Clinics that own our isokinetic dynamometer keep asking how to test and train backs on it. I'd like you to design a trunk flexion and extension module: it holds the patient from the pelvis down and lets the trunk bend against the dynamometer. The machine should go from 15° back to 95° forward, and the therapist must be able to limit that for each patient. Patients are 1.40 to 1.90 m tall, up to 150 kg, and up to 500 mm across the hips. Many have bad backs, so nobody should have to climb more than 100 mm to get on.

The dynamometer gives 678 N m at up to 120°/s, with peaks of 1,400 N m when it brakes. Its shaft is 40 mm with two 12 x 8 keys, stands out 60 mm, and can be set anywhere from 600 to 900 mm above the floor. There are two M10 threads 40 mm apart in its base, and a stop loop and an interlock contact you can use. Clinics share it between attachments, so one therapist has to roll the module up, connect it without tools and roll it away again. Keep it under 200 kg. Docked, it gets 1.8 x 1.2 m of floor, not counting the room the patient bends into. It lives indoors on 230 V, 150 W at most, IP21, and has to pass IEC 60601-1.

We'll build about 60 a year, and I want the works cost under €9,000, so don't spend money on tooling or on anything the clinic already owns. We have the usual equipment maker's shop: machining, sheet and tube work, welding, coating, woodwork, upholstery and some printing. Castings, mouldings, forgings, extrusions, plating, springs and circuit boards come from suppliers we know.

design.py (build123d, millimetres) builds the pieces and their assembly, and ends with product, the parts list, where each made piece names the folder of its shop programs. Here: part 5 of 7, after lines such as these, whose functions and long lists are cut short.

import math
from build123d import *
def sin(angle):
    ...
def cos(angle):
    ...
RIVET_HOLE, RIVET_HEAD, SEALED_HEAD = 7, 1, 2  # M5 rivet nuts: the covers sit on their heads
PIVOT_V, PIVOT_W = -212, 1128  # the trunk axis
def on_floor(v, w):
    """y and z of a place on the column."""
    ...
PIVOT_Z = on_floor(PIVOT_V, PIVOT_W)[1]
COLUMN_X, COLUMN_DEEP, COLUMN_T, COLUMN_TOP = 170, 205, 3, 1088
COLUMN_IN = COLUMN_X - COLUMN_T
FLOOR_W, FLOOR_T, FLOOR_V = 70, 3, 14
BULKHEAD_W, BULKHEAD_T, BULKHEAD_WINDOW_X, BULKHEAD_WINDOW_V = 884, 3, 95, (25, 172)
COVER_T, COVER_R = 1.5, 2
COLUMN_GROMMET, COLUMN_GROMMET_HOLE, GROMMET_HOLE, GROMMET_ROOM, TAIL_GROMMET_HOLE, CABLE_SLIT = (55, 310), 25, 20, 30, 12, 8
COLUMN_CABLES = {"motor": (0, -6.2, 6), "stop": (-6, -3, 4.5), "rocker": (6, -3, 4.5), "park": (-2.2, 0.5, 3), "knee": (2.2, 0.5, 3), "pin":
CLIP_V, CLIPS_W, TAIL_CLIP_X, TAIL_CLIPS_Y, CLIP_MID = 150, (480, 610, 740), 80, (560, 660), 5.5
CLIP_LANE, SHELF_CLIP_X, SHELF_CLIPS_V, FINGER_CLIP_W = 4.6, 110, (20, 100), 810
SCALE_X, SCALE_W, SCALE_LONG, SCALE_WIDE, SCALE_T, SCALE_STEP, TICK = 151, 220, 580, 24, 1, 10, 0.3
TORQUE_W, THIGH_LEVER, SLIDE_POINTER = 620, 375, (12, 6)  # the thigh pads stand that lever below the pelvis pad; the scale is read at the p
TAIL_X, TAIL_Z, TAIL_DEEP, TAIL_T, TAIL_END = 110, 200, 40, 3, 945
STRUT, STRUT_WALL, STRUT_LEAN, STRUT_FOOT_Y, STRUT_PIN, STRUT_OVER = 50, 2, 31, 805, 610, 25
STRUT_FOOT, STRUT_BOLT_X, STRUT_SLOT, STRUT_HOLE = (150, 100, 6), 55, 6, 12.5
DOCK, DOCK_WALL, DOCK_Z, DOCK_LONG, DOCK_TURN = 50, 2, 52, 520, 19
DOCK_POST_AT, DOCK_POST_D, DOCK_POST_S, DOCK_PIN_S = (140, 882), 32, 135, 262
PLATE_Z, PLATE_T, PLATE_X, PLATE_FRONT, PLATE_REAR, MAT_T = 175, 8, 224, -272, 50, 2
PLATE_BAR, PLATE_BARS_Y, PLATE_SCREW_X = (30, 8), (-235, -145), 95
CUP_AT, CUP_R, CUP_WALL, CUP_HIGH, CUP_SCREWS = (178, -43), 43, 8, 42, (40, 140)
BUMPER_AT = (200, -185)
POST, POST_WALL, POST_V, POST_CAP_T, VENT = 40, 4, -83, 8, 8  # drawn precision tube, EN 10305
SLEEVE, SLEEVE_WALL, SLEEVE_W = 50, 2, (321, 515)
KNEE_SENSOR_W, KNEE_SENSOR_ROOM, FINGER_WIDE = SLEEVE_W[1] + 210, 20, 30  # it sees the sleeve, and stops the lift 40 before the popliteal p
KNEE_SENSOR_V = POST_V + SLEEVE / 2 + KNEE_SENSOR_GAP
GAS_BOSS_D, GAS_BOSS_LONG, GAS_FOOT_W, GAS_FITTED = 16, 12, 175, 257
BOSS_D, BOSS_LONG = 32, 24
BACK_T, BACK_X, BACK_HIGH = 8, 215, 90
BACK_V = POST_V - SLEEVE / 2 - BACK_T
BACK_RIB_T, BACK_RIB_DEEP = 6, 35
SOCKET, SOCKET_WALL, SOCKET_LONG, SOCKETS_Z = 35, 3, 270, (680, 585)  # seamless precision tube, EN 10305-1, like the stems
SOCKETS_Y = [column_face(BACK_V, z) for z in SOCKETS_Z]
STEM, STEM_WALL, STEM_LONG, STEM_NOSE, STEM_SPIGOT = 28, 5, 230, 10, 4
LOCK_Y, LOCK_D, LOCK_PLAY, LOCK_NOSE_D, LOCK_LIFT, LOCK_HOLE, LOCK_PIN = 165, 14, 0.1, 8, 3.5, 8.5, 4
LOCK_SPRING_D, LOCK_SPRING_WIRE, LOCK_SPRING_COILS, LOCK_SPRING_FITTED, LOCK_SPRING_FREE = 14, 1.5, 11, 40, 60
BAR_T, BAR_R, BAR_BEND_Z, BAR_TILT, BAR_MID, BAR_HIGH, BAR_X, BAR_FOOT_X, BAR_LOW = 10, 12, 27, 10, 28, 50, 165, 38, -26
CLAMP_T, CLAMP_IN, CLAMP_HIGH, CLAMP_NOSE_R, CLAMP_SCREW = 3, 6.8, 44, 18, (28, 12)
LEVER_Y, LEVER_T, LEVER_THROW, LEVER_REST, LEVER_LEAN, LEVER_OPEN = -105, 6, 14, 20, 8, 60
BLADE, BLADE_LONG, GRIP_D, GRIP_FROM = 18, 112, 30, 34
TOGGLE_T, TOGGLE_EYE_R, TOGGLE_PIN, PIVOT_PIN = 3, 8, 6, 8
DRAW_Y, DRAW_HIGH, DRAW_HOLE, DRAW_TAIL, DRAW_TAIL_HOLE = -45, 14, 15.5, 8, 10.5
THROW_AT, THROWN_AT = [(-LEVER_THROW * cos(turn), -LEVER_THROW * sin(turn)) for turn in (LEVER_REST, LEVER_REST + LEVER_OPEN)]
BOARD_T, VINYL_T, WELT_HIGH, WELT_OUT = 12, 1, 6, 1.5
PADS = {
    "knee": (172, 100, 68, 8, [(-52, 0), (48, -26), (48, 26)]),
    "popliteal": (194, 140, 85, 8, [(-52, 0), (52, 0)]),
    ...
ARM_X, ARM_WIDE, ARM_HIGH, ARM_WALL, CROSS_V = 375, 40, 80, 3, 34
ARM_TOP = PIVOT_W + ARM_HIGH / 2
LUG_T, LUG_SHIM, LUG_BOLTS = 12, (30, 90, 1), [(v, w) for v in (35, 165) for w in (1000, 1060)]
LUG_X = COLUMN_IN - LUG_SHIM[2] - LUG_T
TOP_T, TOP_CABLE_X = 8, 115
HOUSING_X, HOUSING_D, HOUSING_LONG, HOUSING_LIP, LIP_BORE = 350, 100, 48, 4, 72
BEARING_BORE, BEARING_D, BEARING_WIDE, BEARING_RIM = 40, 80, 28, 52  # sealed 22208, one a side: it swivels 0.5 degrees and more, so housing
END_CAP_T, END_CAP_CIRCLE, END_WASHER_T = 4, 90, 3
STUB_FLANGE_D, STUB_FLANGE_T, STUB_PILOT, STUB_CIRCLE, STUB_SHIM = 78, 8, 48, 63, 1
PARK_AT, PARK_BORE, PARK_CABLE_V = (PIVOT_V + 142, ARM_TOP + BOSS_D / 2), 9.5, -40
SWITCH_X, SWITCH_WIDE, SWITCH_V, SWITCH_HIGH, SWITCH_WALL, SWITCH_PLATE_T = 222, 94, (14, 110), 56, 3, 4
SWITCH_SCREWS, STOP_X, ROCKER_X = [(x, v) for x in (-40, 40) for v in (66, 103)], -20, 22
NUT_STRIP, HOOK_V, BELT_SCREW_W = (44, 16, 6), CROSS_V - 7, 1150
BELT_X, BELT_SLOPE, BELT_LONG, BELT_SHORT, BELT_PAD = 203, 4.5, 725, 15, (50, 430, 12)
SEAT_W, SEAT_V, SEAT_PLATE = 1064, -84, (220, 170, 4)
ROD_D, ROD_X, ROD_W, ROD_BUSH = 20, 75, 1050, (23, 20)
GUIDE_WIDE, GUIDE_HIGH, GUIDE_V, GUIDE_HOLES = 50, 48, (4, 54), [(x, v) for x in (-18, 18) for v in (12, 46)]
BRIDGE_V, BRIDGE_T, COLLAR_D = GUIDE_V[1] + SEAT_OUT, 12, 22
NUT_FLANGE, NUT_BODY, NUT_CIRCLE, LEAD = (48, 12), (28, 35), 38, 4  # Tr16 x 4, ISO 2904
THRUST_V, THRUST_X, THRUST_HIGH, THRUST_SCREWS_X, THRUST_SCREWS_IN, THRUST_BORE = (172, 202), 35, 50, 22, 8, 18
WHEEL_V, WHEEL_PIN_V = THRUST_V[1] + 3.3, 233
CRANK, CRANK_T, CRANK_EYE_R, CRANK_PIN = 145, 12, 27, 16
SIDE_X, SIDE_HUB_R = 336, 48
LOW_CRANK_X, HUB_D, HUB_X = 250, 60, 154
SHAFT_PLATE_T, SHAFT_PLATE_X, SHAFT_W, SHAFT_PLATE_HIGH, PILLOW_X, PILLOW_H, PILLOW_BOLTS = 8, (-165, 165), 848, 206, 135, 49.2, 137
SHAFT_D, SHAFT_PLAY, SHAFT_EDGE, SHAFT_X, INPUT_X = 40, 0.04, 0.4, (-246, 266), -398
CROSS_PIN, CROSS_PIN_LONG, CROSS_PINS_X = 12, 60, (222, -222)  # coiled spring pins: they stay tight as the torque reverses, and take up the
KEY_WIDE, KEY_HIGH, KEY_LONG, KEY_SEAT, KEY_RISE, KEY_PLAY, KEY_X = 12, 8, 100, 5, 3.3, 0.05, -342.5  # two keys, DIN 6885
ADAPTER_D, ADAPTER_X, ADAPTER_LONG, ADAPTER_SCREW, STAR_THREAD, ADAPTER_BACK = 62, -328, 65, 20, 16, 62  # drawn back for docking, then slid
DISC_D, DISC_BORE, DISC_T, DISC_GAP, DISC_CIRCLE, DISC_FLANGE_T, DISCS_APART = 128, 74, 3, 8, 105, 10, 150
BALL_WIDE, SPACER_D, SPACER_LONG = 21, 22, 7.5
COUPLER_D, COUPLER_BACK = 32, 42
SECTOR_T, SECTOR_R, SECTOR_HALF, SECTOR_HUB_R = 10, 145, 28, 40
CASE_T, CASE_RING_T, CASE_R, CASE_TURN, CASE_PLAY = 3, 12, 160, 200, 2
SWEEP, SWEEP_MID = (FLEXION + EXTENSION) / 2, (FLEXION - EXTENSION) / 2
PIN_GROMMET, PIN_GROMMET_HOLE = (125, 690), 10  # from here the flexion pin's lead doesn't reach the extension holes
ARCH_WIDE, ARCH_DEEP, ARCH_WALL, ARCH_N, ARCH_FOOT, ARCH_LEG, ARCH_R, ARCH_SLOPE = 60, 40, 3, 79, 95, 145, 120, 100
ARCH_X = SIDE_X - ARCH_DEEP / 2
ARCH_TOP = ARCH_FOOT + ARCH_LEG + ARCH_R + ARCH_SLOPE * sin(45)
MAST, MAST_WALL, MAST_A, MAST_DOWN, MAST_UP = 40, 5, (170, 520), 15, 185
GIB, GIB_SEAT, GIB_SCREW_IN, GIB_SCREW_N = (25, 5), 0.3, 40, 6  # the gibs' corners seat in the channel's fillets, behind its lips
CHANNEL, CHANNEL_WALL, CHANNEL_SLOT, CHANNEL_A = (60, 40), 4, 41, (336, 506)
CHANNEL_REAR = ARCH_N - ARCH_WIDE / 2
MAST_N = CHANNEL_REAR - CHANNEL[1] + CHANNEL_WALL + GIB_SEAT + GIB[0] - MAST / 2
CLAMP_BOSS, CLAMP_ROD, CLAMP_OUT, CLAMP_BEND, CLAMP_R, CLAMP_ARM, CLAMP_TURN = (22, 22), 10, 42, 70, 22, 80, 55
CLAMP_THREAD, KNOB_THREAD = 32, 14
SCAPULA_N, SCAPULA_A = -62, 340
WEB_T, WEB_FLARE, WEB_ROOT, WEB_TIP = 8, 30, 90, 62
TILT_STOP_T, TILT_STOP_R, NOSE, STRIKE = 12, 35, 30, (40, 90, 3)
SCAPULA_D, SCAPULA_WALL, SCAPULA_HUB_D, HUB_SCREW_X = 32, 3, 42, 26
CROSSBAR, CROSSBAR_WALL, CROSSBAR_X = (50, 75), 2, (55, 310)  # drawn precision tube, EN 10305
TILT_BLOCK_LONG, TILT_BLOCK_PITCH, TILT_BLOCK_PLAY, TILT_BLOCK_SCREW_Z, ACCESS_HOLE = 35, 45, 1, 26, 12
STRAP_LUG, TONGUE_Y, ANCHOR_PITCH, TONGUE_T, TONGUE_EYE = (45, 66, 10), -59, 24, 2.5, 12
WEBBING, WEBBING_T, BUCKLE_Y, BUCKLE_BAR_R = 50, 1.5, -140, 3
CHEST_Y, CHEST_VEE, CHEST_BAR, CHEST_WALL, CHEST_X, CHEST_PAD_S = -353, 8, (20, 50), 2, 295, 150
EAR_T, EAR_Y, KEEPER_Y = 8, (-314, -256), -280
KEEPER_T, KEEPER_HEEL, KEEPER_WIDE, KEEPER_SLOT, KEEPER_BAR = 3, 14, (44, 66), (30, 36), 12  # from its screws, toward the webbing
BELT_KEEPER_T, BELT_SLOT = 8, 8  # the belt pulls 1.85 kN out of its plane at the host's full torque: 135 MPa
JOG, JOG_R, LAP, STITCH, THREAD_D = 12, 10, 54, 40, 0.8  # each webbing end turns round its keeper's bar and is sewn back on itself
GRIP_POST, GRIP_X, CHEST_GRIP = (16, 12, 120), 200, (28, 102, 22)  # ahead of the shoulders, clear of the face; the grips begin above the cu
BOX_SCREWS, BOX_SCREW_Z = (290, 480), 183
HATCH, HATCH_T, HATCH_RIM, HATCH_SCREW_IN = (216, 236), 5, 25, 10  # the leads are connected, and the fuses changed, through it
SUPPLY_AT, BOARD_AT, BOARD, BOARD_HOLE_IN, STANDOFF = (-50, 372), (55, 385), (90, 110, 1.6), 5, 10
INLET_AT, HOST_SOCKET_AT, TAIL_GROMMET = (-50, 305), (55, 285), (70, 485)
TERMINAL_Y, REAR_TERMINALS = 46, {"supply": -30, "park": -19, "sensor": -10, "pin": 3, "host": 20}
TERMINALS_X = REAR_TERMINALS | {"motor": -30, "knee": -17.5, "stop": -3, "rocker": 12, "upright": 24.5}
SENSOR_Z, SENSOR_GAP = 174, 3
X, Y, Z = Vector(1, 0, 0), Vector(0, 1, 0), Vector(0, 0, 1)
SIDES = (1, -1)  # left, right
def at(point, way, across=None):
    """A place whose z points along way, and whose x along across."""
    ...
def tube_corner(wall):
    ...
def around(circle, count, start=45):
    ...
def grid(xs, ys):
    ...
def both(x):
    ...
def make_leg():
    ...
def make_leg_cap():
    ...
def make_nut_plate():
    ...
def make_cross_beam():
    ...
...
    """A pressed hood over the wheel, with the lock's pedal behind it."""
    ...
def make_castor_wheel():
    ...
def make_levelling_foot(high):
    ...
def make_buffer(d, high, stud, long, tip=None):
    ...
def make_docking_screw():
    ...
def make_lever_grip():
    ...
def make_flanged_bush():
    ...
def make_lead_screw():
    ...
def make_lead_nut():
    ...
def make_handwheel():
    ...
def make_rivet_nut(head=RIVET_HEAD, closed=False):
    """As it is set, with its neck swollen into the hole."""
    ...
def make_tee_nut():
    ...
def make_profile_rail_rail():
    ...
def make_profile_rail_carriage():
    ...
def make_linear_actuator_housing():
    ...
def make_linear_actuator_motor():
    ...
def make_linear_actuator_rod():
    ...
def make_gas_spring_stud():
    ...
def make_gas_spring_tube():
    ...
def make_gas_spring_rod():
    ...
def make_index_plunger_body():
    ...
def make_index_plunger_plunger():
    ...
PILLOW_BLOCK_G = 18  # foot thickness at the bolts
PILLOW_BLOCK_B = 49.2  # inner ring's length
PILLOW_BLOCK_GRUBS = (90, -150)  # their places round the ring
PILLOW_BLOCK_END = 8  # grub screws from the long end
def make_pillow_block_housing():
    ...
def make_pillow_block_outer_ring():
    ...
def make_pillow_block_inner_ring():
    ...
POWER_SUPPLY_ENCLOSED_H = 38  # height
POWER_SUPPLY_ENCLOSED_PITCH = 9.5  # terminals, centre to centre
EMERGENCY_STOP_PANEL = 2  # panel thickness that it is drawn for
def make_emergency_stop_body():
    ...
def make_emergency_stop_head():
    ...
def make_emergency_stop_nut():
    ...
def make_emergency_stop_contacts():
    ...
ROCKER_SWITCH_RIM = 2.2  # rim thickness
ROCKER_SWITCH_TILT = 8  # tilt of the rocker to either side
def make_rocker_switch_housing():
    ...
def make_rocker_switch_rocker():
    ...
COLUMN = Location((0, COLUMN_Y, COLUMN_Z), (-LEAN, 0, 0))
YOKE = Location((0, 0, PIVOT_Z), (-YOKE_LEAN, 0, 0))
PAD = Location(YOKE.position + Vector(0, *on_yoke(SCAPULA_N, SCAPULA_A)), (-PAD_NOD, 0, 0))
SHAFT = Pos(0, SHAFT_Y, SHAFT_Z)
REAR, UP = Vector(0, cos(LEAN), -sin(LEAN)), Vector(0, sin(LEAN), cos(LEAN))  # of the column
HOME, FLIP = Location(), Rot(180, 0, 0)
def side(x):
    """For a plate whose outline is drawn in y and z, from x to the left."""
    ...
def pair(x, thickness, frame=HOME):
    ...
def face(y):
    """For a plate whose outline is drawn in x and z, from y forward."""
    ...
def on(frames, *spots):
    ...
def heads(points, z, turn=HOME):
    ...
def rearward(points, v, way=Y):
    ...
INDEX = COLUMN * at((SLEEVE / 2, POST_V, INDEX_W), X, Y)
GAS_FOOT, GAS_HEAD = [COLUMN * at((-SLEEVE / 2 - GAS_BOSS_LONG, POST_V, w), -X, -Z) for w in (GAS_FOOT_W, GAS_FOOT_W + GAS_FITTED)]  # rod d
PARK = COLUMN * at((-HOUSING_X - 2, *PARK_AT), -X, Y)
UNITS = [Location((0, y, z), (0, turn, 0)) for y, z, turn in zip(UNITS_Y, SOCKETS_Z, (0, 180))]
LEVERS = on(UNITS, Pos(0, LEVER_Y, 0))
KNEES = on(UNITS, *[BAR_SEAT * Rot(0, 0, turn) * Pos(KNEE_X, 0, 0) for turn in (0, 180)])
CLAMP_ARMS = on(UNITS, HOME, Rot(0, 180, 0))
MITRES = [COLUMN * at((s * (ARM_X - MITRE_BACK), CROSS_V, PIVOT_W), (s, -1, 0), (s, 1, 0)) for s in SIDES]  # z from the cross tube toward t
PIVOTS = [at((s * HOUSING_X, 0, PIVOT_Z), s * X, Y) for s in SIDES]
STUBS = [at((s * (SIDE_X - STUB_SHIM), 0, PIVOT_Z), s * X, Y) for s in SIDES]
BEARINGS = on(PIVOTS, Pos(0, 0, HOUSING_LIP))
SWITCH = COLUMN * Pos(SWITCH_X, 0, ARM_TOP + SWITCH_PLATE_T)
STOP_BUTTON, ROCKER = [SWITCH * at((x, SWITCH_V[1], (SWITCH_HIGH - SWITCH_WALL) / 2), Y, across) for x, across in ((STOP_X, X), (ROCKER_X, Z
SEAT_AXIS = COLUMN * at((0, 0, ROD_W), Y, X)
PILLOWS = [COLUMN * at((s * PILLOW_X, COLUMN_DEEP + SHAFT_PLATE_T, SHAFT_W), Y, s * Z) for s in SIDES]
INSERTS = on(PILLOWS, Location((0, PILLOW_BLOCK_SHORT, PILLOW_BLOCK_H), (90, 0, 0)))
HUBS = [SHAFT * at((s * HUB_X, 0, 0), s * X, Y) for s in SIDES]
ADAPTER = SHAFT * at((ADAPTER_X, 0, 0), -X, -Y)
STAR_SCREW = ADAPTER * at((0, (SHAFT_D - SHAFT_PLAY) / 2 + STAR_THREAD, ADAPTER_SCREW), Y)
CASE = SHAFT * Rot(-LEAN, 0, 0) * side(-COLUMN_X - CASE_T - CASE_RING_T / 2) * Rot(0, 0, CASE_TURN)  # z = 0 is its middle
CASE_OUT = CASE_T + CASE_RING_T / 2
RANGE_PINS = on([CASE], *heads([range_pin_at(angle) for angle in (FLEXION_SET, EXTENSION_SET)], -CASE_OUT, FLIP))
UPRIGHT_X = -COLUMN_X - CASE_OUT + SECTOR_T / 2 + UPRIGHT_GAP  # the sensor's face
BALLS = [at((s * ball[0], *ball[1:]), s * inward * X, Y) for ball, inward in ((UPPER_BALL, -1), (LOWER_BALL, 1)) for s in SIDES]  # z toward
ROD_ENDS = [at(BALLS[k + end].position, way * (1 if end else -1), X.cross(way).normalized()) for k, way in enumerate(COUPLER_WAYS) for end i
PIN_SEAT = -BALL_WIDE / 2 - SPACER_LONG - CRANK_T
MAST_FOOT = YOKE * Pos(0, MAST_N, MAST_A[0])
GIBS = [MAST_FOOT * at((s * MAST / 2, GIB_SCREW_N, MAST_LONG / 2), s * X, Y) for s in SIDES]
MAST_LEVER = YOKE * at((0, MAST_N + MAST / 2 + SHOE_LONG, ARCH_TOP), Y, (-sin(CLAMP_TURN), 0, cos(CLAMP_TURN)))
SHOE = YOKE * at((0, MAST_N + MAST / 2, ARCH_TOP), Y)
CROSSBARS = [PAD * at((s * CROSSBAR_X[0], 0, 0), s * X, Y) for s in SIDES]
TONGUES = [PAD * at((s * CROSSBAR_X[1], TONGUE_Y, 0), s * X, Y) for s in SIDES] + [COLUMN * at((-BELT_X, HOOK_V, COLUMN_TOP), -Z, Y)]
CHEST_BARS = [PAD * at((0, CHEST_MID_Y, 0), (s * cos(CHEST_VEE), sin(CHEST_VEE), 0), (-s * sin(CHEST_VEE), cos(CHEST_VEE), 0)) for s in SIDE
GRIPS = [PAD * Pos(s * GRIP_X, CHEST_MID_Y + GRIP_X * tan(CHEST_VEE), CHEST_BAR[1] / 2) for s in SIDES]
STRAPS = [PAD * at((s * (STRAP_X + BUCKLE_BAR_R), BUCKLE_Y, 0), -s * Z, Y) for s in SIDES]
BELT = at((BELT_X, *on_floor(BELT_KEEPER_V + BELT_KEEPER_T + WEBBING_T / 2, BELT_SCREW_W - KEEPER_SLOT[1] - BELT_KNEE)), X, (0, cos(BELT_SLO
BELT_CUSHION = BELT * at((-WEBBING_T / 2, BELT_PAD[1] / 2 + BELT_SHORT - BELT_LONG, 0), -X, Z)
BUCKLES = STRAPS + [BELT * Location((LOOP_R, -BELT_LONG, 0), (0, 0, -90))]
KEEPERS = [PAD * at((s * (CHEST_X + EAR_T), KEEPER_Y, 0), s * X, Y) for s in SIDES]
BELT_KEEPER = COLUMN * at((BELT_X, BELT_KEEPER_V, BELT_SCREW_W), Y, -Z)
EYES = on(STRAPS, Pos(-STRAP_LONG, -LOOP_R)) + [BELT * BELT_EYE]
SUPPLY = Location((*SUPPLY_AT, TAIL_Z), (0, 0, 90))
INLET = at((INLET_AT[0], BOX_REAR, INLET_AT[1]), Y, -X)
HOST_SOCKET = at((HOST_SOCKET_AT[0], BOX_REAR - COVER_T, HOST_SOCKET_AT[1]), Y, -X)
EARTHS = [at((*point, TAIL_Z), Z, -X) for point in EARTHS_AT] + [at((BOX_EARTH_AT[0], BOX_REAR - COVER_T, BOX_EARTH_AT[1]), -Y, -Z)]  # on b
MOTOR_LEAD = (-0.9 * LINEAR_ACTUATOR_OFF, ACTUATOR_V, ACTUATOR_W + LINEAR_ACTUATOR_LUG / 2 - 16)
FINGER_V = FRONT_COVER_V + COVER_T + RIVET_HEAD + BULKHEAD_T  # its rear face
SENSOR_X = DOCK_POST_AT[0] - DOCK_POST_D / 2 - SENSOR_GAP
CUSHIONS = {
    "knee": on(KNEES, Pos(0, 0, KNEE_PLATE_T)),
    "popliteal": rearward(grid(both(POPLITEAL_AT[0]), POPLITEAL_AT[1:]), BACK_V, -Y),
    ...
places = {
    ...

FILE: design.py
    "Post stop": [COLUMN * at((s * POST / 2, POST_V, POST_STOP_W), s * X, Y) for s in SIDES],
    "Post boss": [GAS_FOOT * Pos(0, 0, -POST_BOSS_LONG)],
    "Footplate": [Pos(0, 0, PLATE_Z)],
    "Footplate screw": heads(grid(both(PLATE_SCREW_X), PLATE_BARS_Y), PLATE_Z + PLATE_T - 0.03),
    "Foot mat": [Pos(0, 0, PLATE_Z + PLATE_T)],
    "Heel cup": heads(grid(both(CUP_AT[0]), CUP_AT[1:]), PLATE_Z + PLATE_T),
    "Heel cup screw": heads(CUP_SCREWS_AT, PLATE_Z, FLIP),
    "Footplate bumper": heads(grid(both(BUMPER_AT[0]), BUMPER_AT[1:]), PLATE_Z, FLIP),
    # leg restraints
    "Popliteal sleeve": [COLUMN * Pos(0, POST_V, SLEEVE_W[0])],
    "Sleeve liner": [COLUMN * Pos(0, POST_V, w) * turn for w, turn in zip(SLEEVE_W, (FLIP, HOME))],
    "Plunger boss": [INDEX, PARK],
    "Sleeve boss": [GAS_HEAD * Pos(0, 0, -GAS_BOSS_LONG)],
    "Gas spring tube": [GAS_HEAD], "Gas spring tube stud": [GAS_HEAD], "Gas spring rod": [GAS_FOOT], "Gas spring rod stud": [GAS_FOOT],
    "Plunger body": [INDEX * Pos(0, 0, BOSS_LONG)], "Plunger pin": [INDEX * Pos(0, 0, BOSS_LONG)],
    "Parking plunger body": [PARK * Pos(0, 0, BOSS_LONG)], "Parking plunger pin": [PARK * Pos(0, 0, BOSS_LONG)],
    "Popliteal plate": [COLUMN * face(BACK_V + BACK_T)],
    "Plate rib": pair(SOCKET / 2, BACK_RIB_T, COLUMN),
    "Slide pointer": rearward([(-SCALE_X, TORQUE_W + SLIDE_POINTER[1] / 2)], BACK_V + BACK_T),
    "Popliteal screw": rearward(POPLITEAL_SCREWS, BACK_V + BACK_T),
    "Socket": [at((0, y - SOCKET_LONG, z), Y, X) for y, z in zip(SOCKETS_Y, SOCKETS_Z)],
    "Pad stem": on(UNITS, at((0, 0, 0), Y, X)),
    "Stem nose": on(UNITS, at((0, STEM_LONG, 0), Y, X)),
    "Draw bar": on(UNITS, side(-LEVER_T / 2)),
    "Lock bolt": on(UNITS, Pos(0, LOCK_Y, LOCK_LIFT - STEM / 2)),
    "Bolt pin": on(UNITS, at((-6, LOCK_Y, LOCK_LIFT / 2), X)),
    "Lock spring": on(UNITS, at((0, SPRING_SEAT_Y - LOCK_SPRING_FITTED, 0), Y)),
    "Pad bar": UNITS,
    "Knee plate": KNEES,
    "Knee bar screw": on(KNEES, *heads(PADS["knee"][4][:1], -BAR_T, FLIP)),
    "Knee screw": on(KNEES, *heads(PADS["knee"][4][1:], 0, FLIP)),
    "Clamp arm": CLAMP_ARMS,
    "Clamp arm screw": on(CLAMP_ARMS, *[at((CLAMP_SCREW[0], -BAR_T - CLAMP_T, z), -Y) for z in both(CLAMP_SCREW[1])]),
    "Clamp lever": on(LEVERS, side(-LEVER_T / 2)),
    "Lever grip": on(LEVERS, Rot(LEVER_LEAN, 0, 0) * Pos(0, 0, GRIP_FROM)),
    "Lever pivot": on(LEVERS, at((-CLAMP_IN - CLAMP_T, 0, 0), X)),
    "Lever nut": on(LEVERS, at((-CLAMP_IN - CLAMP_T, 0, 0), -X)),
    "Toggle link": on(LEVERS, *pair(LEVER_T / 2 + 0.2, TOGGLE_T)),
    "Throw pin": on(LEVERS, at((-6, *THROW_AT), X)),
    "Draw pin": on(UNITS, at((-6, DRAW_Y, 0), X)),
    # upholstery
    **{f"{kind.title()} {layer}": spots for kind, spots in CUSHIONS.items() for layer in ("board", "foam", "cover")},
    **{f"{kind.title()} tee nut": on(spots, *heads(PADS[kind][4], BOARD_T)) for kind, spots in CUSHIONS.items() if PADS[kind][4]},
    # arm frame and pivots
    "Pivot arm": [COLUMN * at((s * ARM_X, PIVOT_V, PIVOT_W), Y, s * X) for s in SIDES],
    "Arm cross tube": [COLUMN * at((0, CROSS_V, PIVOT_W), X, Y)],
    "Mitre plate": MITRES,
    "Nut strip": rearward([(BELT_X, BELT_SCREW_W)], CROSS_V + ARM_WIDE / 2) + [COLUMN * Pos(-BELT_X, HOOK_V, COLUMN_TOP + ARM_WALL)],
    "Arm lug": pair(LUG_X, LUG_T, COLUMN),
    "Lug shim": on(pair(LUG_X + LUG_T, LUG_SHIM[2], COLUMN), *[Pos(v, (low + high) / 2) for (v, low), (_, high) in zip(LUG_BOLTS[::2], LUG_BOLTS[1::2])]),
    "Lug screw": [COLUMN * at((s * COLUMN_X, v, w), s * X) for s in SIDES for v, w in LUG_BOLTS],
    "Top plate": [COLUMN * Pos(0, 0, GUIDE_TOP)],
    "Pivot housing": PIVOTS,
    "Bearing outer ring": BEARINGS, "Bearing inner ring": BEARINGS,
    "Pivot cap": on(PIVOTS, Pos(0, 0, HOUSING_LONG)),
    "Pivot cap screw": on(PIVOTS, *heads(around(END_CAP_CIRCLE, 4), HOUSING_LONG + END_CAP_T)),
    "Stub shaft": STUBS, "Stub shim": STUBS,
    "Stub screw": on(STUBS, *heads(around(STUB_CIRCLE, 4), -STUB_FLANGE_T, FLIP)),
    "End washer": on(PIVOTS, Pos(0, 0, HOUSING_LIP + BEARING_WIDE)),
    "End screw": on(PIVOTS, Pos(0, 0, HOUSING_LIP + BEARING_WIDE + END_WASHER_T)),
    "Pointer": on(STUBS, Pos(0, 0, -STUB_FLANGE_T) * FLIP),
    "Switch plate": [SWITCH * Pos(0, 0, -SWITCH_PLATE_T)],
    "Switch box": [SWITCH],
    "Switch box screw": on([SWITCH], *heads(SWITCH_SCREWS, -SWITCH_PLATE_T, FLIP)),
    "Stop button body": [STOP_BUTTON], "Stop button head": [STOP_BUTTON], "Stop button nut": [STOP_BUTTON * Pos(0, 0, EMERGENCY_STOP_PANEL - SWITCH_WALL)], "Stop button contacts": [STOP_BUTTON],
    "Lift switch": [ROCKER], "Lift switch rocker": [ROCKER * Location((0, 0, ROCKER_SWITCH_RIM / 2), (0, ROCKER_SWITCH_TILT, 0)) * Pos(0, 0, -ROCKER_SWITCH_RIM / 2)],
    # seat slide
    "Seat guide": on([COLUMN], *heads(grid(both(ROD_X), [0]), ROD_W)), "Thrust block": [COLUMN * Pos(0, 0, ROD_W)],
    "Guide screw": on([COLUMN], *heads(GUIDE_SCREWS, GUIDE_TOP - GUIDE_HIGH, FLIP)),
    "Thrust block screw": on([COLUMN], *heads(THRUST_SCREWS, COLUMN_TOP)),
    "Rod bush": [spot for x in both(ROD_X) for spot in rearward([(x, ROD_W)], GUIDE_V[0]) + rearward([(x, ROD_W)], GUIDE_V[1], -Y)],
    "Thrust bush": [SEAT_AXIS * Pos(0, 0, THRUST_V[0]) * FLIP, SEAT_AXIS * Pos(0, 0, THRUST_V[1])],
    "Seat rod": rearward(grid(both(ROD_X), [ROD_W]), SEAT_V),
    "Seat plate": rearward([(0, SEAT_W)], SEAT_V, -Y),
    "Seat rod screw": rearward(grid(both(ROD_X), [ROD_W]), SEAT_V - SEAT_PLATE[2], -Y),
    "Seat screw": on(CUSHIONS["seat"], *heads(PADS["seat"][4], -SEAT_PLATE[2] - COVER_T, FLIP)),
    "Seat bridge": [SEAT_AXIS * Pos(0, 0, BRIDGE_V)],
    "Bridge screw": rearward(grid(both(ROD_X), [ROD_W]), BRIDGE_V + BRIDGE_T),
    "Lead screw": [SEAT_AXIS],
    "Lead nut": [SEAT_AXIS * Pos(0, 0, BRIDGE_V) * FLIP],
    "Lead nut screw": on([SEAT_AXIS], *heads(around(NUT_CIRCLE, 4), BRIDGE_V - NUT_FLANGE[1], FLIP)),
    "Handwheel": [SEAT_AXIS * Pos(0, 0, WHEEL_V)],
    "Handwheel pin": [SEAT_AXIS * at((-14, 0, WHEEL_PIN_V), X)],
    # parallelogram
    "Pillow block": PILLOWS, "Pillow block outer ring": PILLOWS, "Pillow block inner ring": INSERTS,
    "Grub screw": on(INSERTS, *[Rot(0, 0, turn) * at(((SHAFT_D - SHAFT_PLAY) / 2 + 6, 0, PILLOW_BLOCK_B - PILLOW_BLOCK_END), X) for turn in PILLOW_BLOCK_GRUBS]),
    "Pillow bolt": on(PILLOWS, *heads(grid(both(PILLOW_BOLTS / 2), [0]), PILLOW_BLOCK_G)),
    "Pillow nut": on(PILLOWS, *heads(grid(both(PILLOW_BOLTS / 2), [0]), -SHAFT_PLATE_T - COLUMN_T, FLIP)),
    "Cross shaft": [SHAFT],
    "Cross pin": [SHAFT * Pos(x, 0, -CROSS_PIN_LONG / 2) for x in CROSS_PINS_X],
    "Crank hub": HUBS[:1], "Input hub": HUBS[1:],
    "Crank arm": pair(LOW_CRANK_X, CRANK_T, SHAFT),
    "Stop sector": [CASE * Location((0, 0, -SECTOR_T / 2), (0, 0, -SWEEP_MID))],
    "Stop ring": [CASE * Pos(0, 0, -CASE_RING_T / 2)],
    "Inner stop cheek": [CASE * Pos(0, 0, CASE_RING_T / 2)], "Stop cheek": [CASE * Pos(0, 0, -CASE_OUT)],
    "Case bolt": [COLUMN * at((-COLUMN_X - 2 * CASE_OUT, *point), -X) for point in CASE_BOLTS_AT],
    "Case nut": [COLUMN * at((-COLUMN_IN, *point), X) for point in CASE_BOLTS_AT],
    "Flexion pin": RANGE_PINS[:1], "Range pin": RANGE_PINS[1:],
    "End buffer": on([CASE], *BUFFER_SEATS),
    "Input adapter": [ADAPTER],
    "Disc pack": [ADAPTER * Pos(0, 0, ADAPTER_LONG + z) for z in (0, DISCS_APART)],
    "Coupling spacer": [ADAPTER * Pos(0, 0, ADAPTER_LONG + DISC_GAP)],
    "Host hub": [ADAPTER * Pos(0, 0, ADAPTER_LONG + DISCS_APART + DISC_GAP)],
    "Adapter screw": [STAR_SCREW],
    "Shaft key": [SHAFT * at((KEY_X, s * (SHAFT_D / 2 - KEY_SEAT), 0), s * Y, X) for s in SIDES],
    "Coupler": on(ROD_ENDS[::2], FLIP * Pos(0, 0, COUPLER_BACK)),
    "Rod end": ROD_ENDS[::2], "Fine rod end": ROD_ENDS[1::2],
    "Rod end nut": on(ROD_ENDS[::2], Pos(0, 0, -COUPLER_BACK)), "Fine rod end nut": on(ROD_ENDS[1::2], Pos(0, 0, -COUPLER_BACK)),
    "Rod end ball": on(BALLS[:2], Rot(90, 0, 0)), "Fine rod end ball": on(BALLS[2:], Rot(90, 0, 0)),
    "Ball spacer": on(BALLS, Pos(0, 0, -BALL_WIDE / 2 - SPACER_LONG)),
    "Crank pin": on(BALLS, Pos(0, 0, BALL_WIDE / 2 - 40)),
    "Crank washer": on(BALLS, Pos(0, 0, PIN_SEAT) * FLIP),
    "Crank nut": on(BALLS, Pos(0, 0, PIN_SEAT - 2.5) * FLIP),
    # yoke
    "Yoke side": pair(SIDE_X, CRANK_T, Pos(0, 0, PIVOT_Z)),
    "Arch": [YOKE * face(ARCH_N)],
    "Arch cap": [YOKE * Pos(s * ARCH_X, ARCH_N, ARCH_FOOT) * FLIP for s in SIDES],
    "Arch doubler": [YOKE * Pos(0, ARCH_N, ARCH_TOP) * turn * Pos(0, 0, ARCH_DEEP / 2) for turn in (HOME, FLIP)],
    "Mast channel": [YOKE * Pos(0, CHANNEL_REAR - CHANNEL[1] / 2, CHANNEL_A[0])],
    "Clamp boss": [YOKE * at((0, CHANNEL_REAR, ARCH_TOP), Y)],
    "Clamp shoe": [SHOE], "Drag spring": [SHOE * Pos(0, 0, SHOE_HEAD)],
    "Mast lever": [MAST_LEVER],
    "Ball knob": [MAST_LEVER * at(CLAMP_END, (sin(CLAMP_BEND), 0, cos(CLAMP_BEND))) * Pos(0, 0, -KNOB_THREAD)],
    "Mast": [MAST_FOOT],
    "Mast plug": on([MAST_FOOT], FLIP, Pos(0, 0, MAST_LONG)),
    "Mast stop": [YOKE * at((0, MAST_N + MAST / 2, a), Y) for a in MAST_STOPS_A],
    "Mast gib": GIBS,
    "Gib screw": on(GIBS, *[Pos(0, y - MAST_LONG / 2, GIB[1] - 0.05) for y in GIB_SCREWS]),
    "Scapular web": [YOKE * at((s * (MAST / 2 - tube_corner(MAST_WALL)), MAST_N - MAST / 2, SCAPULA_A), (-s * cos(WEB_FLARE), -sin(WEB_FLARE), 0), (s * sin(WEB_FLARE), -cos(WEB_FLARE), 0)) for s in SIDES],
    "Tilt stop": [PAD * side(-TILT_STOP_T / 2)],
    "Scapular hub": [PAD * side(0)], "Scapular shaft": [PAD * side(0)],
    "Hub screw": [PAD * Pos(x, 0, SCAPULA_D / 2 + 5) for x in both(HUB_SCREW_X)],
    "Shaft plug": [PAD * at((s * CROSSBAR_X[1], 0, 0), s * X) for s in SIDES],
    # scapular and chest restraint
    "Crossbar": CROSSBARS,
    "Tilt block": on(CROSSBARS, *[Pos(TILT_BLOCK_PLAY / 2, 0, z) for z in TILT_BLOCKS]),
    "Tilt block screw": on(CROSSBARS, *[at((CROSSBAR[0] / 2, y, z), X) for z in TILT_BLOCKS for y in both(TILT_BLOCK_SCREW_Z)]),
    "Scapular screw": on(CUSHIONS["scapular"], *heads(PADS["scapular"][4], -CROSSBAR_WALL, FLIP)),
    "Strike plate": [PAD * at((0, -CROSSBAR[0] / 2, 0), Y, X)],
    "Strap lug": pair(CROSSBAR_X[1] - STRAP_LUG[2], STRAP_LUG[2], PAD),

    "Tongue": TONGUES,
    "Tongue screw": on(TONGUES, *heads(grid([0], both(ANCHOR_PITCH / 2)), TONGUE_T)),
    "Chest bar": CHEST_BARS,
    "Chest ear": pair(CHEST_X, EAR_T, PAD),
    "Chest cap": pair(CHEST_X + EAR_T, KEEPER_T, PAD),
    "Grip post": GRIPS, "Chest grip": on(GRIPS, Pos(0, 0, CHEST_GRIP[2])),
    "Chest sleeve": on(CUSHIONS["chest"], *heads(PADS["chest"][4], CHEST_WALL - CHEST_BAR[0])),
    "Chest screw": on(CUSHIONS["chest"], *heads(PADS["chest"][4], -CHEST_BAR[0], FLIP)),
    "Chest strap left": STRAPS[:1], "Chest strap right": STRAPS[1:],
    "Strap keeper": KEEPERS, "Belt keeper": [BELT_KEEPER],
    "Keeper screw": on(KEEPERS, *heads(grid([0], both(ANCHOR_PITCH / 2)), KEEPER_T)),
    "Belt screw": on([BELT_KEEPER], *heads(grid([0], both(ANCHOR_PITCH / 2)), BELT_KEEPER_T)),
    "Strap stitching": on(EYES, at((EYE_LONG - LAP / 2, WEBBING_T / 2, 0), Y, X)),
    "Pelvic belt": [BELT], "Belt foam": [BELT_CUSHION], "Belt cover": [BELT_CUSHION],
    "Buckle": BUCKLES, "Buckle lever": BUCKLES,
    # electrics
    "Box side": pair(BOX_X, COVER_T),
    "Box roof": [HOME],
    "Box rivet nut": [at((s * TAIL_X, y, BOX_SCREW_Z), s * X) for s in SIDES for y in BOX_SCREWS],
    "Box screw": [at((s * (BOX_X + COVER_T), y, BOX_SCREW_Z), s * X) for s in SIDES for y in BOX_SCREWS],
    "Box seal": [BOX_FRONT],
    "Box hatch": [ROOF * Pos(0, 0, SEALED_HEAD)], "Hatch gasket": [ROOF],
    "Hatch rivet nut": on([ROOF], *heads(HATCH_SCREWS, 0)),
    "Hatch screw": on([ROOF], *heads(HATCH_SCREWS, SEALED_HEAD + HATCH_T)),
    "Power supply": [SUPPLY], "Supply terminal cover": [SUPPLY],
    "Supply washer": heads(SUPPLY_SCREWS, TAIL_Z - TAIL_T, FLIP),
    "Supply screw": heads(SUPPLY_SCREWS, TAIL_Z - TAIL_T - 0.5, FLIP),  # the supply takes 2 mm of screw at most
    "Standoff": heads(BOARD_POSTS, TAIL_Z),
    "Relay board": [Pos(*BOARD_AT, TAIL_Z + STANDOFF)],
    "Board screw": heads(BOARD_POSTS, TAIL_Z + STANDOFF + BOARD[2]),
    "Mains inlet": [INLET], "Mains rocker": [INLET],
    "Inlet screw": on([INLET], *heads(grid(both(20), [0]), 3.16)),
    "Inlet nut": on([INLET], *heads(grid(both(20), [0]), -COVER_T, FLIP)),
    "Host socket shell": [HOST_SOCKET], "Host socket insert": [HOST_SOCKET], "Host socket pins": [HOST_SOCKET], "Host socket nut": [HOST_SOCKET * Pos(0, 0, COVER_T - 2)],
    "Earth stud": [spot * Pos(0, 0, -sheet) for spot, sheet in zip(EARTHS, (TAIL_T, TAIL_T, COVER_T))],
    "Earth lug": EARTHS,
    "Earth nut": on(EARTHS, Pos(0, 0, 0.8)),
    "Cable clip": [COLUMN * at((COLUMN_IN, CLIP_V, w), -X, Y) for w in CLIPS_W] + [COLUMN * Pos(MOTOR_LEAD[0], 100, FLOOR_W)] + heads(grid([TAIL_CLIP_X], TAIL_CLIPS_Y), TAIL_Z - TAIL_T, FLIP)
                  + on([COLUMN], *heads(grid([SHELF_CLIP_X], SHELF_CLIPS_V), BULKHEAD_W - BULKHEAD_T, FLIP)) + rearward([(0, FINGER_CLIP_W)], FINGER_V)
                  + [COLUMN * at((-COLUMN_IN, CLIP_V, w), X, Y) for w in CLIPS_W],
    "Column grommet": rearward([COLUMN_GROMMET], REAR_COVER_V + COVER_T),
    "Tube grommet": [COLUMN * Pos(TOP_CABLE_X, CROSS_V, COLUMN_TOP) * FLIP, COLUMN * Pos(SWITCH_X, CROSS_V, ARM_TOP)],
    "Tail grommet": [Pos(*TAIL_GROMMET, TAIL_Z)],
    "Arm grommet": [COLUMN * Pos(-ARM_X, PARK_CABLE_V, ARM_TOP)],
    "Pin grommet": [COLUMN * at((-COLUMN_X, *PIN_GROMMET), -X)],
    "Dock sensor": [at((SENSOR_X, DOCK_POST_AT[1], SENSOR_Z), X)],
    "Sensor nut": [at((x, DOCK_POST_AT[1], SENSOR_Z), way, Y) for x, way in ((TAIL_X, X), (TAIL_X - TAIL_T, -X))],
    "Knee sensor": rearward([(0, KNEE_SENSOR_W)], KNEE_SENSOR_V, -Y),
    "Knee sensor nut": rearward([(0, KNEE_SENSOR_W)], FINGER_V),
    "Upright sensor": [COLUMN * at((UPRIGHT_X, *UPRIGHT_AT), -X)],
    "Upright sensor nut": [COLUMN * at((-COLUMN_IN, *UPRIGHT_AT), X, Y)],
}

STEEL, STRONG_STEEL, ALLOY_STEEL, SHEET_ALUMINIUM = "mild steel S235", "structural steel S355", "alloy steel 42CrMo4", "aluminium 5052-H32"
BLACK, CREAM, GREEN_PAINT, GREEN, WEBBING_GREY = "#24272b paint", "#cfcab6 paint", "#5f9690 paint", "#5f9690 fabric", "#85808a fabric"


def placed(name, piece):
    return [spot * piece for spot in places[name]]


def made(folder, material, finish, **more):
    return {"folder": folder, "material": material, "finish": finish, **more}


def bought(name, material, finish, grams, *threads):
    return {"bought": name, "material": material, "finish": finish, "grams": grams, **({"threads": list(threads)} if threads else {})}


def male(d, z0, z1, pitch=None):
    return {"male": True, "d": d, "pitch": pitch or PITCH[d], "from": [0, 0, z0], "to": [0, 0, z1]}


def female(d, z0, z1, point=(0, 0), pitch=None):
    return {"male": False, "d": d, "pitch": pitch or PITCH[d], "from": [*point, z0], "to": [*point, z1]}


def radial(d, turn, inner, outer, z):
    return {"male": False, "d": d, "pitch": PITCH[d], "from": [outer * cos(turn), outer * sin(turn), z], "to": [inner * cos(turn), inner * sin(turn), z]}


def copies(*names):
    return [f"{name}-{k + 1}" for name in names for k in range(len(places[name]))]


def share(k, of, *names):
    """The copies that belong to the kth of several like sets."""
    return [copy for name in names for copy in copies(name)[(k - 1) * len(places[name]) // of:k * len(places[name]) // of]]


def spot_of(copy):
    name, k = copy.rsplit("-", 1)
    return places[name][int(k) - 1]


def xyz(vector):
    return [round(value, 4) + 0 for value in Vector(vector)]


def point_on(frame, *point):
    return xyz((frame * Pos(*point)).position)


def way_on(frame, way=Z):
    return xyz((frame * Pos(way)).position - frame.position)


def joined(how, name, to, *hosts):
    """The copies of name on those of to: on the hosts that are numbered, or shared out evenly."""
    many, few = len(places[name]), len(places[to])
    return [[f"{name}-{k + 1}", f"{to}-{n}", how] for k, n in enumerate(hosts or [k * few // many + 1 for k in range(many)]) if n]


def joint(name, kind, base, moves, frame, way=Z, point=(0, 0, 0), **more):
    return {"name": name, "type": kind, "on": base, "moves": moves, "at": point_on(frame, *point), "axis": way_on(frame, way), **more}


def stop(name, where, first, second):
    return {"joint": name, "at": where, "between": [first, second]}


def listed(what):
    return what if isinstance(what, list) else copies(what) if what in places else [what]


def put(what, way=None, travel=0, **more):
    return [{"put": listed(what), **({"from": xyz(way), "travel": travel} if way else {}), **more}]


def fit(what, travel, way=Z):
    """Each copy comes along an axis of its own."""
    steps = {}
    for copy in listed(what):
        steps.setdefault(tuple(way_on(spot_of(copy), way)), []).append(copy)
    return [step for direction, names in steps.items() for step in put(names, direction, travel)]


def lead(what, *moves):
    return put(what, path=[xyz(move) for move in moves])


def group(name, *steps):
    return [{"group": name, "steps": sum(steps, [])}]


def cushion(kind, k):
    name, of = kind.title(), len(CUSHIONS[kind])
    nuts = fit(share(k, of, f"{name} tee nut"), 20) if PADS[kind][4] else []
    return group(f"{kind} cushion {k}", put(f"{name} board-{k}"), nuts, fit(f"{name} foam-{k}", 30), fit(f"{name} cover-{k}", PADS[kind][2] + 10)) + put(f"@{kind} cushion {k}", way_on(CUSHIONS[kind][k - 1]), 15)


def cable(d, finish, *points, end="frame"):
    bodies = ["frame"] * (len(points) - 1) + [end]
    return {"d": d, "finish": finish, "through": [[body, xyz(point), xyz(way)] for body, (point, way) in zip(bodies, points)]}


def in_column(x, v, w):
    return Vector(x, *on_floor(v, w))


def supply_terminal(k):
    """0 to 6: L, N, PE, 0 V, 0 V, +24 V, +24 V."""
    return Vector(SUPPLY_AT[0] + 40.75 - POWER_SUPPLY_ENCLOSED_PITCH * k, SUPPLY_AT[1] + 72, TAIL_Z + POWER_SUPPLY_ENCLOSED_H - 9.3)


def board_terminal(name, shift=0):
    edge = 1 if name in REAR_TERMINALS else -1
    return Vector(BOARD_AT[0] + TERMINALS_X[name] + shift, BOARD_AT[1] + edge * (TERMINAL_Y + 3), TAIL_Z + STANDOFF + BOARD[2] + 5)


def earth_lug(k, shift=0):
    return Vector(point_on(EARTHS[k], 18, shift, 2))


# Each control cable's wall, and its place in that wall's clips
LANES = {"stop": (1, -1.5), "park": (1, -0.5), "knee": (1, 0.5), "rocker": (1, 1.5), "pin": (-1, 0.5), "upright": (-1, -0.5)}


def enter(name, clips=CLIPS_W):
    """A control cable from the box into the column, and up through the clips."""
    (wall, lane), (dx, dw, _) = LANES[name], COLUMN_CABLES[name]
    x, w, v = COLUMN_GROMMET[0] + dx, COLUMN_GROMMET[1] + dw, CLIP_V - CLIP_LANE * lane
    return [((x + 2 * dx, 296, TAIL_Z + 47 + 2 * dw), (0, -1, 1.5)), (in_column(x, COLUMN_DEEP + 8, w), -REAR), (in_column(x, COLUMN_DEEP - 8, w), -REAR), (in_column(x + 20 * wall, v + 15, w + 50), UP if wall > 0 else UP - X),
            *[(in_column(wall * (COLUMN_IN - CLIP_MID), v, clip + end), UP) for clip in clips for end in (-10, 10)]]


def over_board(name):
    """A cable from a rear terminal, turned over the relay board toward the column."""
    start = board_terminal(name)
    return [(start, Y), (start + Vector(0, 18, 20), Z), (start + Vector(4, -15, 45), -Y), ((start.X + 8, 330, TAIL_Z + 52), -Y)]


def climb(name, dx, dv):
    """On through the bulkhead, past the seat's slide, and into the cross tube."""
    lane = -CLIP_LANE * LANES[name][1]
    return [*enter(name), *[(in_column(BULKHEAD_WINDOW_X - 10, CLIP_V + lane, w), UP) for w in (BULKHEAD_W - 40, BULKHEAD_W)], (in_column(TOP_CABLE_X + dx, 110 + lane, 960), UP - REAR / 2),
            *[(in_column(TOP_CABLE_X + dx, CROSS_V + dv, w), UP) for w in (COLUMN_TOP - 20, COLUMN_TOP + 8)]]


def to_switch(name, dv):
    return [(board_terminal(name), -Y), *climb(name, 2, dv), (in_column((TOP_CABLE_X + SWITCH_X) / 2, CROSS_V + dv, PIVOT_W), X), *[(in_column(SWITCH_X, CROSS_V + dv, w), UP) for w in (ARM_TOP - 8, ARM_TOP + 5)]]


if __name__ == "__main__":
    assembly = Compound(children=[
        *placed("Leg", make_leg()),  # Leg
        *placed("Leg cap", make_leg_cap()),  # Leg cap
        *placed("Nut plate", make_nut_plate()),  # Nut plate
        *placed("Cross beam", make_cross_beam()),  # Cross beam
        *placed("Beam cap", make_beam_cap()),  # Beam cap
        *placed("Leg flange", make_leg_flange()),  # Leg flange
        *placed("Leg bolt", make_cap_screw(8, 12)),  # Leg bolt
        *placed("Castor head", make_castor_head()),  # Castor head
        *placed("Castor fork", make_castor_fork()),  # Castor fork
        *placed("Castor wheel", make_castor_wheel()),  # Castor wheel
        *placed("Levelling foot", make_levelling_foot(150)),  # Levelling foot
        *placed("Docking foot", make_levelling_foot(75)),  # Docking foot
        *placed("Foot nut", make_nut(12, 10.8)),  # Foot nut
        *placed("Tail", make_tail()),  # Tail
        *placed("Tail plate", make_tail_plate()),  # Tail plate
        *placed("Tail bolt", make_bolt(10, 25)),  # Tail bolt
        *placed("Tail nut", make_nut(10, 8.4, 3)),  # Tail nut
        *placed("Castor plate", make_castor_plate()),  # Castor plate
        *placed("Castor boss", make_castor_boss()),  # Castor boss
        *placed("Docking lug", make_docking_lug()),  # Docking lug
        *placed("Sensor guard", make_sensor_guard()),  # Sensor guard
        *placed("Strut", make_strut()),  # Strut
        *placed("Strut foot", make_strut_foot()),  # Strut foot
        *placed("Strut cheek", make_strut_cheek()),  # Strut cheek
        *placed("Strut sleeve", make_sleeve(18, STRUT_HOLE, STRUT - 2 * STRUT_WALL)),  # Strut sleeve
        *placed("Strut bolt", make_bolt(12, 80)),  # Strut bolt
        *placed("Strut nut", make_nut(12, 10.8, 3.6)),  # Strut nut
        *placed("Strut plug", make_tube_plug(DOCK, DOCK, DOCK_WALL)),  # Strut plug
        *placed("Docking bar", make_docking_bar()),  # Docking bar
        *placed("Docking bar plug", make_tube_plug(DOCK, DOCK, DOCK_WALL)),  # Docking bar plug
        *placed("Docking post", make_docking_post()),  # Docking post
        *placed("Docking pin", make_docking_pin()),  # Docking pin
        *placed("Docking pin screw", make_cap_screw(10, 16)),  # Docking pin screw
        *placed("Docking bush", make_docking_bush()),  # Docking bush
        *placed("Docking screw", make_docking_screw()),  # Docking screw
        *placed("Column side left", make_column_side_left()),  # Column side left
        *placed("Column side right", make_column_side_right()),  # Column side right
        *placed("Column floor", make_column_floor()),  # Column floor
        *placed("Bulkhead", make_bulkhead()),  # Bulkhead
        *placed("Actuator rib", make_actuator_rib()),  # Actuator rib
        *placed("Rail bar", make_rail_bar()),  # Rail bar
        *placed("Shaft plate", make_shaft_plate()),  # Shaft plate
        *placed("Front cover", make_front_cover()),  # Front cover
        *placed("Seat housing", make_seat_housing()),  # Seat housing
        *placed("Top cover", make_top_cover()),  # Top cover
        *placed("Lower rear cover", make_lower_rear_cover()),  # Lower rear cover
        *placed("Upper rear cover", make_upper_rear_cover()),  # Upper rear cover
        *placed("Front rivet nut", make_rivet_nut()),  # Front rivet nut
        *placed("Top rivet nut", make_rivet_nut()),  # Top rivet nut
        *placed("Rear rivet nut", make_rivet_nut()),  # Rear rivet nut
        *placed("Front cover screw", make_button_screw(5, 12)),  # Front cover screw
        *placed("Top cover screw", make_button_screw(5, 12)),  # Top cover screw
        *placed("Rear cover screw", make_button_screw(5, 12)),  # Rear cover screw
        *placed("Height scale", make_height_scale()),  # Height scale
        *placed("Torque scale", make_torque_scale()),  # Torque scale
        *placed("Rail", make_profile_rail_rail()),  # Rail
        *placed("Rail block", make_profile_rail_carriage()),  # Rail block
        *placed("Rail screw", make_cap_screw(5, 16)),  # Rail screw
        *placed("Block screw", make_cap_screw(5, 16)),  # Block screw
        *placed("Actuator housing", make_linear_actuator_housing()),  # Actuator housing
        *placed("Actuator motor", make_linear_actuator_motor()),  # Actuator motor
        *placed("Actuator rod", make_linear_actuator_rod()),  # Actuator rod
        *placed("Actuator pin", make_shoulder_screw(12, 35, 10, 16, 18, 9)),  # Actuator pin
        *placed("Actuator nut", make_nut(10, 8.4, 3)),  # Actuator nut
        *placed("Carriage cheek", make_carriage_cheek()),  # Carriage cheek
        *placed("Scale pointer", make_scale_pointer()),  # Scale pointer
        *placed("Lift bar", make_lift_bar()),  # Lift bar
        *placed("Carriage tube", make_carriage_tube()),  # Carriage tube
        *placed("Plate bar", make_plate_bar()),  # Plate bar
        *placed("Post", make_post()),  # Post
        *placed("Post cap", make_post_cap()),  # Post cap
        *placed("Tie bar", make_tie_bar()),  # Tie bar
        *placed("Tie screw", make_button_screw(10, 25)),  # Tie screw
        *placed("Post screw", make_sunk_screw(10, 30)),  # Post screw
        *placed("Post stop", make_post_stop()),  # Post stop
        *placed("Post boss", make_post_boss()),  # Post boss
        *placed("Footplate", make_footplate()),  # Footplate
        *placed("Footplate screw", make_sunk_screw(6, 16)),  # Footplate screw
        *placed("Foot mat", make_foot_mat()),  # Foot mat
        *placed("Heel cup", make_heel_cup()),  # Heel cup
        *placed("Heel cup screw", make_tapping_screw(19)),  # Heel cup screw
        *placed("Footplate bumper", make_buffer(25, 25, 6, 8)),  # Footplate bumper
        *placed("Popliteal sleeve", make_popliteal_sleeve()),  # Popliteal sleeve
        *placed("Sleeve liner", make_sleeve_liner()),  # Sleeve liner
        *placed("Plunger boss", make_plunger_boss()),  # Plunger boss
        *placed("Sleeve boss", make_sleeve_boss()),  # Sleeve boss
        *placed("Gas spring tube", make_gas_spring_tube()),  # Gas spring tube
        *placed("Gas spring tube stud", make_gas_spring_stud()),  # Gas spring tube stud
        *placed("Gas spring rod", make_gas_spring_rod()),  # Gas spring rod
        *placed("Gas spring rod stud", make_gas_spring_stud()),  # Gas spring rod stud
        *placed("Plunger body", make_index_plunger_body()),  # Plunger body
        *placed("Plunger pin", make_index_plunger_plunger()),  # Plunger pin
        *placed("Parking plunger body", make_index_plunger_body()),  # Parking plunger body
        *placed("Parking plunger pin", make_index_plunger_plunger()),  # Parking plunger pin
        *placed("Popliteal plate", make_popliteal_plate()),  # Popliteal plate
        *placed("Plate rib", make_plate_rib()),  # Plate rib
        *placed("Slide pointer", make_slide_pointer()),  # Slide pointer
        *placed("Popliteal screw", make_button_screw(6, 20)),  # Popliteal screw
        *placed("Socket", make_socket()),  # Socket
        *placed("Pad stem", make_pad_stem()),  # Pad stem
        *placed("Stem nose", make_stem_nose()),  # Stem nose
        *placed("Draw bar", make_draw_bar()),  # Draw bar
        *placed("Lock bolt", make_lock_bolt()),  # Lock bolt
        *placed("Bolt pin", make_dowel(LOCK_PIN, 12)),  # Bolt pin
        *placed("Lock spring", make_lock_spring()),  # Lock spring
        *placed("Pad bar", make_pad_bar()),  # Pad bar
        *placed("Knee plate", make_knee_plate()),  # Knee plate
        *placed("Knee bar screw", make_button_screw(6, 25)),  # Knee bar screw
        *placed("Knee screw", make_button_screw(6, 16)),  # Knee screw
        *placed("Clamp arm", make_clamp_arm()),  # Clamp arm
        *placed("Clamp arm screw", make_button_screw(6, 12)),  # Clamp arm screw
        *placed("Clamp lever", make_clamp_lever()),  # Clamp lever
        *placed("Lever grip", make_lever_grip()),  # Lever grip
        *placed("Lever pivot", make_shoulder_screw(8, 20, 6, 11, 13, 5.5)),  # Lever pivot
        *placed("Lever nut", make_nut(6, 5.2, 1.8)),  # Lever nut
        *placed("Toggle link", make_toggle_link()),  # Toggle link
        *placed("Throw pin", make_dowel(TOGGLE_PIN, 12)),  # Throw pin
        *placed("Draw pin", make_dowel(TOGGLE_PIN, 12)),  # Draw pin
        *placed("Knee board", make_knee_board()),  # Knee board
        *placed("Knee foam", make_knee_foam()),  # Knee foam
        *placed("Knee cover", make_knee_cover()),  # Knee cover
        *placed("Popliteal board", make_popliteal_board()),  # Popliteal board
        *placed("Popliteal foam", make_popliteal_foam()),  # Popliteal foam
        *placed("Popliteal cover", make_popliteal_cover()),  # Popliteal cover
        *placed("Spacer board", make_spacer_board()),  # Spacer board
        *placed("Spacer foam", make_spacer_foam()),  # Spacer foam
        *placed("Spacer cover", make_spacer_cover()),  # Spacer cover
        *placed("Seat board", make_seat_board()),  # Seat board
        *placed("Seat foam", make_seat_foam()),  # Seat foam
        *placed("Seat cover", make_seat_cover()),  # Seat cover
        *placed("Scapular board", make_scapular_board()),  # Scapular board
        *placed("Scapular foam", make_scapular_foam()),  # Scapular foam
        *placed("Scapular cover", make_scapular_cover()),  # Scapular cover
        *placed("Chest board", make_chest_board()),  # Chest board
        *placed("Chest foam", make_chest_foam()),  # Chest foam
        *placed("Chest cover", make_chest_cover()),  # Chest cover
        *placed("Knee tee nut", make_tee_nut()),  # Knee tee nut
        *placed("Popliteal tee nut", make_tee_nut()),  # Popliteal tee nut
        *placed("Seat tee nut", make_tee_nut()),  # Seat tee nut
        *placed("Scapular tee nut", make_tee_nut()),  # Scapular tee nut
        *placed("Chest tee nut", make_tee_nut()),  # Chest tee nut
        *placed("Pivot arm", make_pivot_arm()),  # Pivot arm
        *placed("Arm cross tube", make_arm_cross_tube()),  # Arm cross tube
        *placed("Mitre plate", make_mitre_plate()),  # Mitre plate
        *placed("Nut strip", make_nut_strip()),  # Nut strip
        *placed("Arm lug", make_arm_lug()),  # Arm lug
        *placed("Lug shim", make_lug_shim()),  # Lug shim
        *placed("Lug screw", make_button_screw(10, 16)),  # Lug screw
        *placed("Top plate", make_top_plate()),  # Top plate
        *placed("Pivot housing", make_pivot_housing()),  # Pivot housing
        *placed("Bearing outer ring", make_sleeve(BEARING_D, BEARING_RIM + 0.1, BEARING_WIDE)),  # Bearing outer ring
        *placed("Bearing inner ring", make_sleeve(BEARING_RIM, BEARING_BORE, BEARING_WIDE)),  # Bearing inner ring
        *placed("Pivot cap", make_pivot_cap()),  # Pivot cap
        *placed("Pivot cap screw", make_button_screw(4, 12)),  # Pivot cap screw
        *placed("Stub shaft", make_stub_shaft()),  # Stub shaft
        *placed("Stub shim", make_stub_shim()),  # Stub shim
        *placed("Stub screw", make_cap_screw(8, 20)),  # Stub screw
        *placed("End washer", make_end_washer()),  # End washer
        *placed("End screw", make_button_screw(8, 16)),  # End screw
        *placed("Pointer", make_buffer(24, 30, 8, 10, 8)),  # Pointer
        *placed("Switch plate", make_switch_plate()),  # Switch plate
        *placed("Switch box", make_switch_box()),  # Switch box
        *placed("Switch box screw", make_tapping_screw(13)),  # Switch box screw
        *placed("Stop button body", make_emergency_stop_body()),  # Stop button body
        *placed("Stop button head", make_emergency_stop_head()),  # Stop button head
        *placed("Stop button nut", make_emergency_stop_nut()),  # Stop button nut
        *placed("Stop button contacts", make_emergency_stop_contacts()),  # Stop button contacts
        *placed("Lift switch", make_rocker_switch_housing()),  # Lift switch
        *placed("Lift switch rocker", make_rocker_switch_rocker()),  # Lift switch rocker
        *placed("Seat guide", make_seat_guide()),  # Seat guide
        *placed("Thrust block", make_thrust_block()),  # Thrust block
        *placed("Guide screw", make_cap_screw(6, 55)),  # Guide screw
        *placed("Thrust block screw", make_cap_screw(8, 25)),  # Thrust block screw
        *placed("Rod bush", make_sleeve(ROD_BUSH[0], ROD_D + 0.06, ROD_BUSH[1])),  # Rod bush
        *placed("Thrust bush", make_flanged_bush()),  # Thrust bush
        *placed("Seat rod", make_seat_rod()),  # Seat rod
        *placed("Seat plate", make_seat_plate()),  # Seat plate
        *placed("Seat rod screw", make_button_screw(8, 16)),  # Seat rod screw
        *placed("Seat screw", make_button_screw(6, 16)),  # Seat screw
        *placed("Seat bridge", make_seat_bridge()),  # Seat bridge
        *placed("Bridge screw", make_cap_screw(8, 25)),  # Bridge screw
        *placed("Lead screw", make_lead_screw()),  # Lead screw
        *placed("Lead nut", make_lead_nut()),  # Lead nut
        *placed("Lead nut screw", make_cap_screw(5, 20)),  # Lead nut screw
        *placed("Handwheel", make_handwheel()),  # Handwheel
        *placed("Handwheel pin", make_dowel(4, 28)),  # Handwheel pin
        *placed("Pillow block", make_pillow_block_housing()),  # Pillow block
        *placed("Pillow block outer ring", make_pillow_block_outer_ring()),  # Pillow block outer ring
        *placed("Pillow block inner ring", make_pillow_block_inner_ring()),  # Pillow block inner ring
        *placed("Grub screw", make_set_screw(8, 6)),  # Grub screw
        *placed("Pillow bolt", make_bolt(16, 45)),  # Pillow bolt
        *placed("Pillow nut", make_nut(16, 14.8)),  # Pillow nut
        *placed("Cross shaft", make_cross_shaft()),  # Cross shaft
        *placed("Cross pin", make_spring_pin()),  # Cross pin
        *placed("Crank hub", make_crank_hub()),  # Crank hub
        *placed("Input hub", make_input_hub()),  # Input hub
        *placed("Crank arm", make_crank_arm()),  # Crank arm
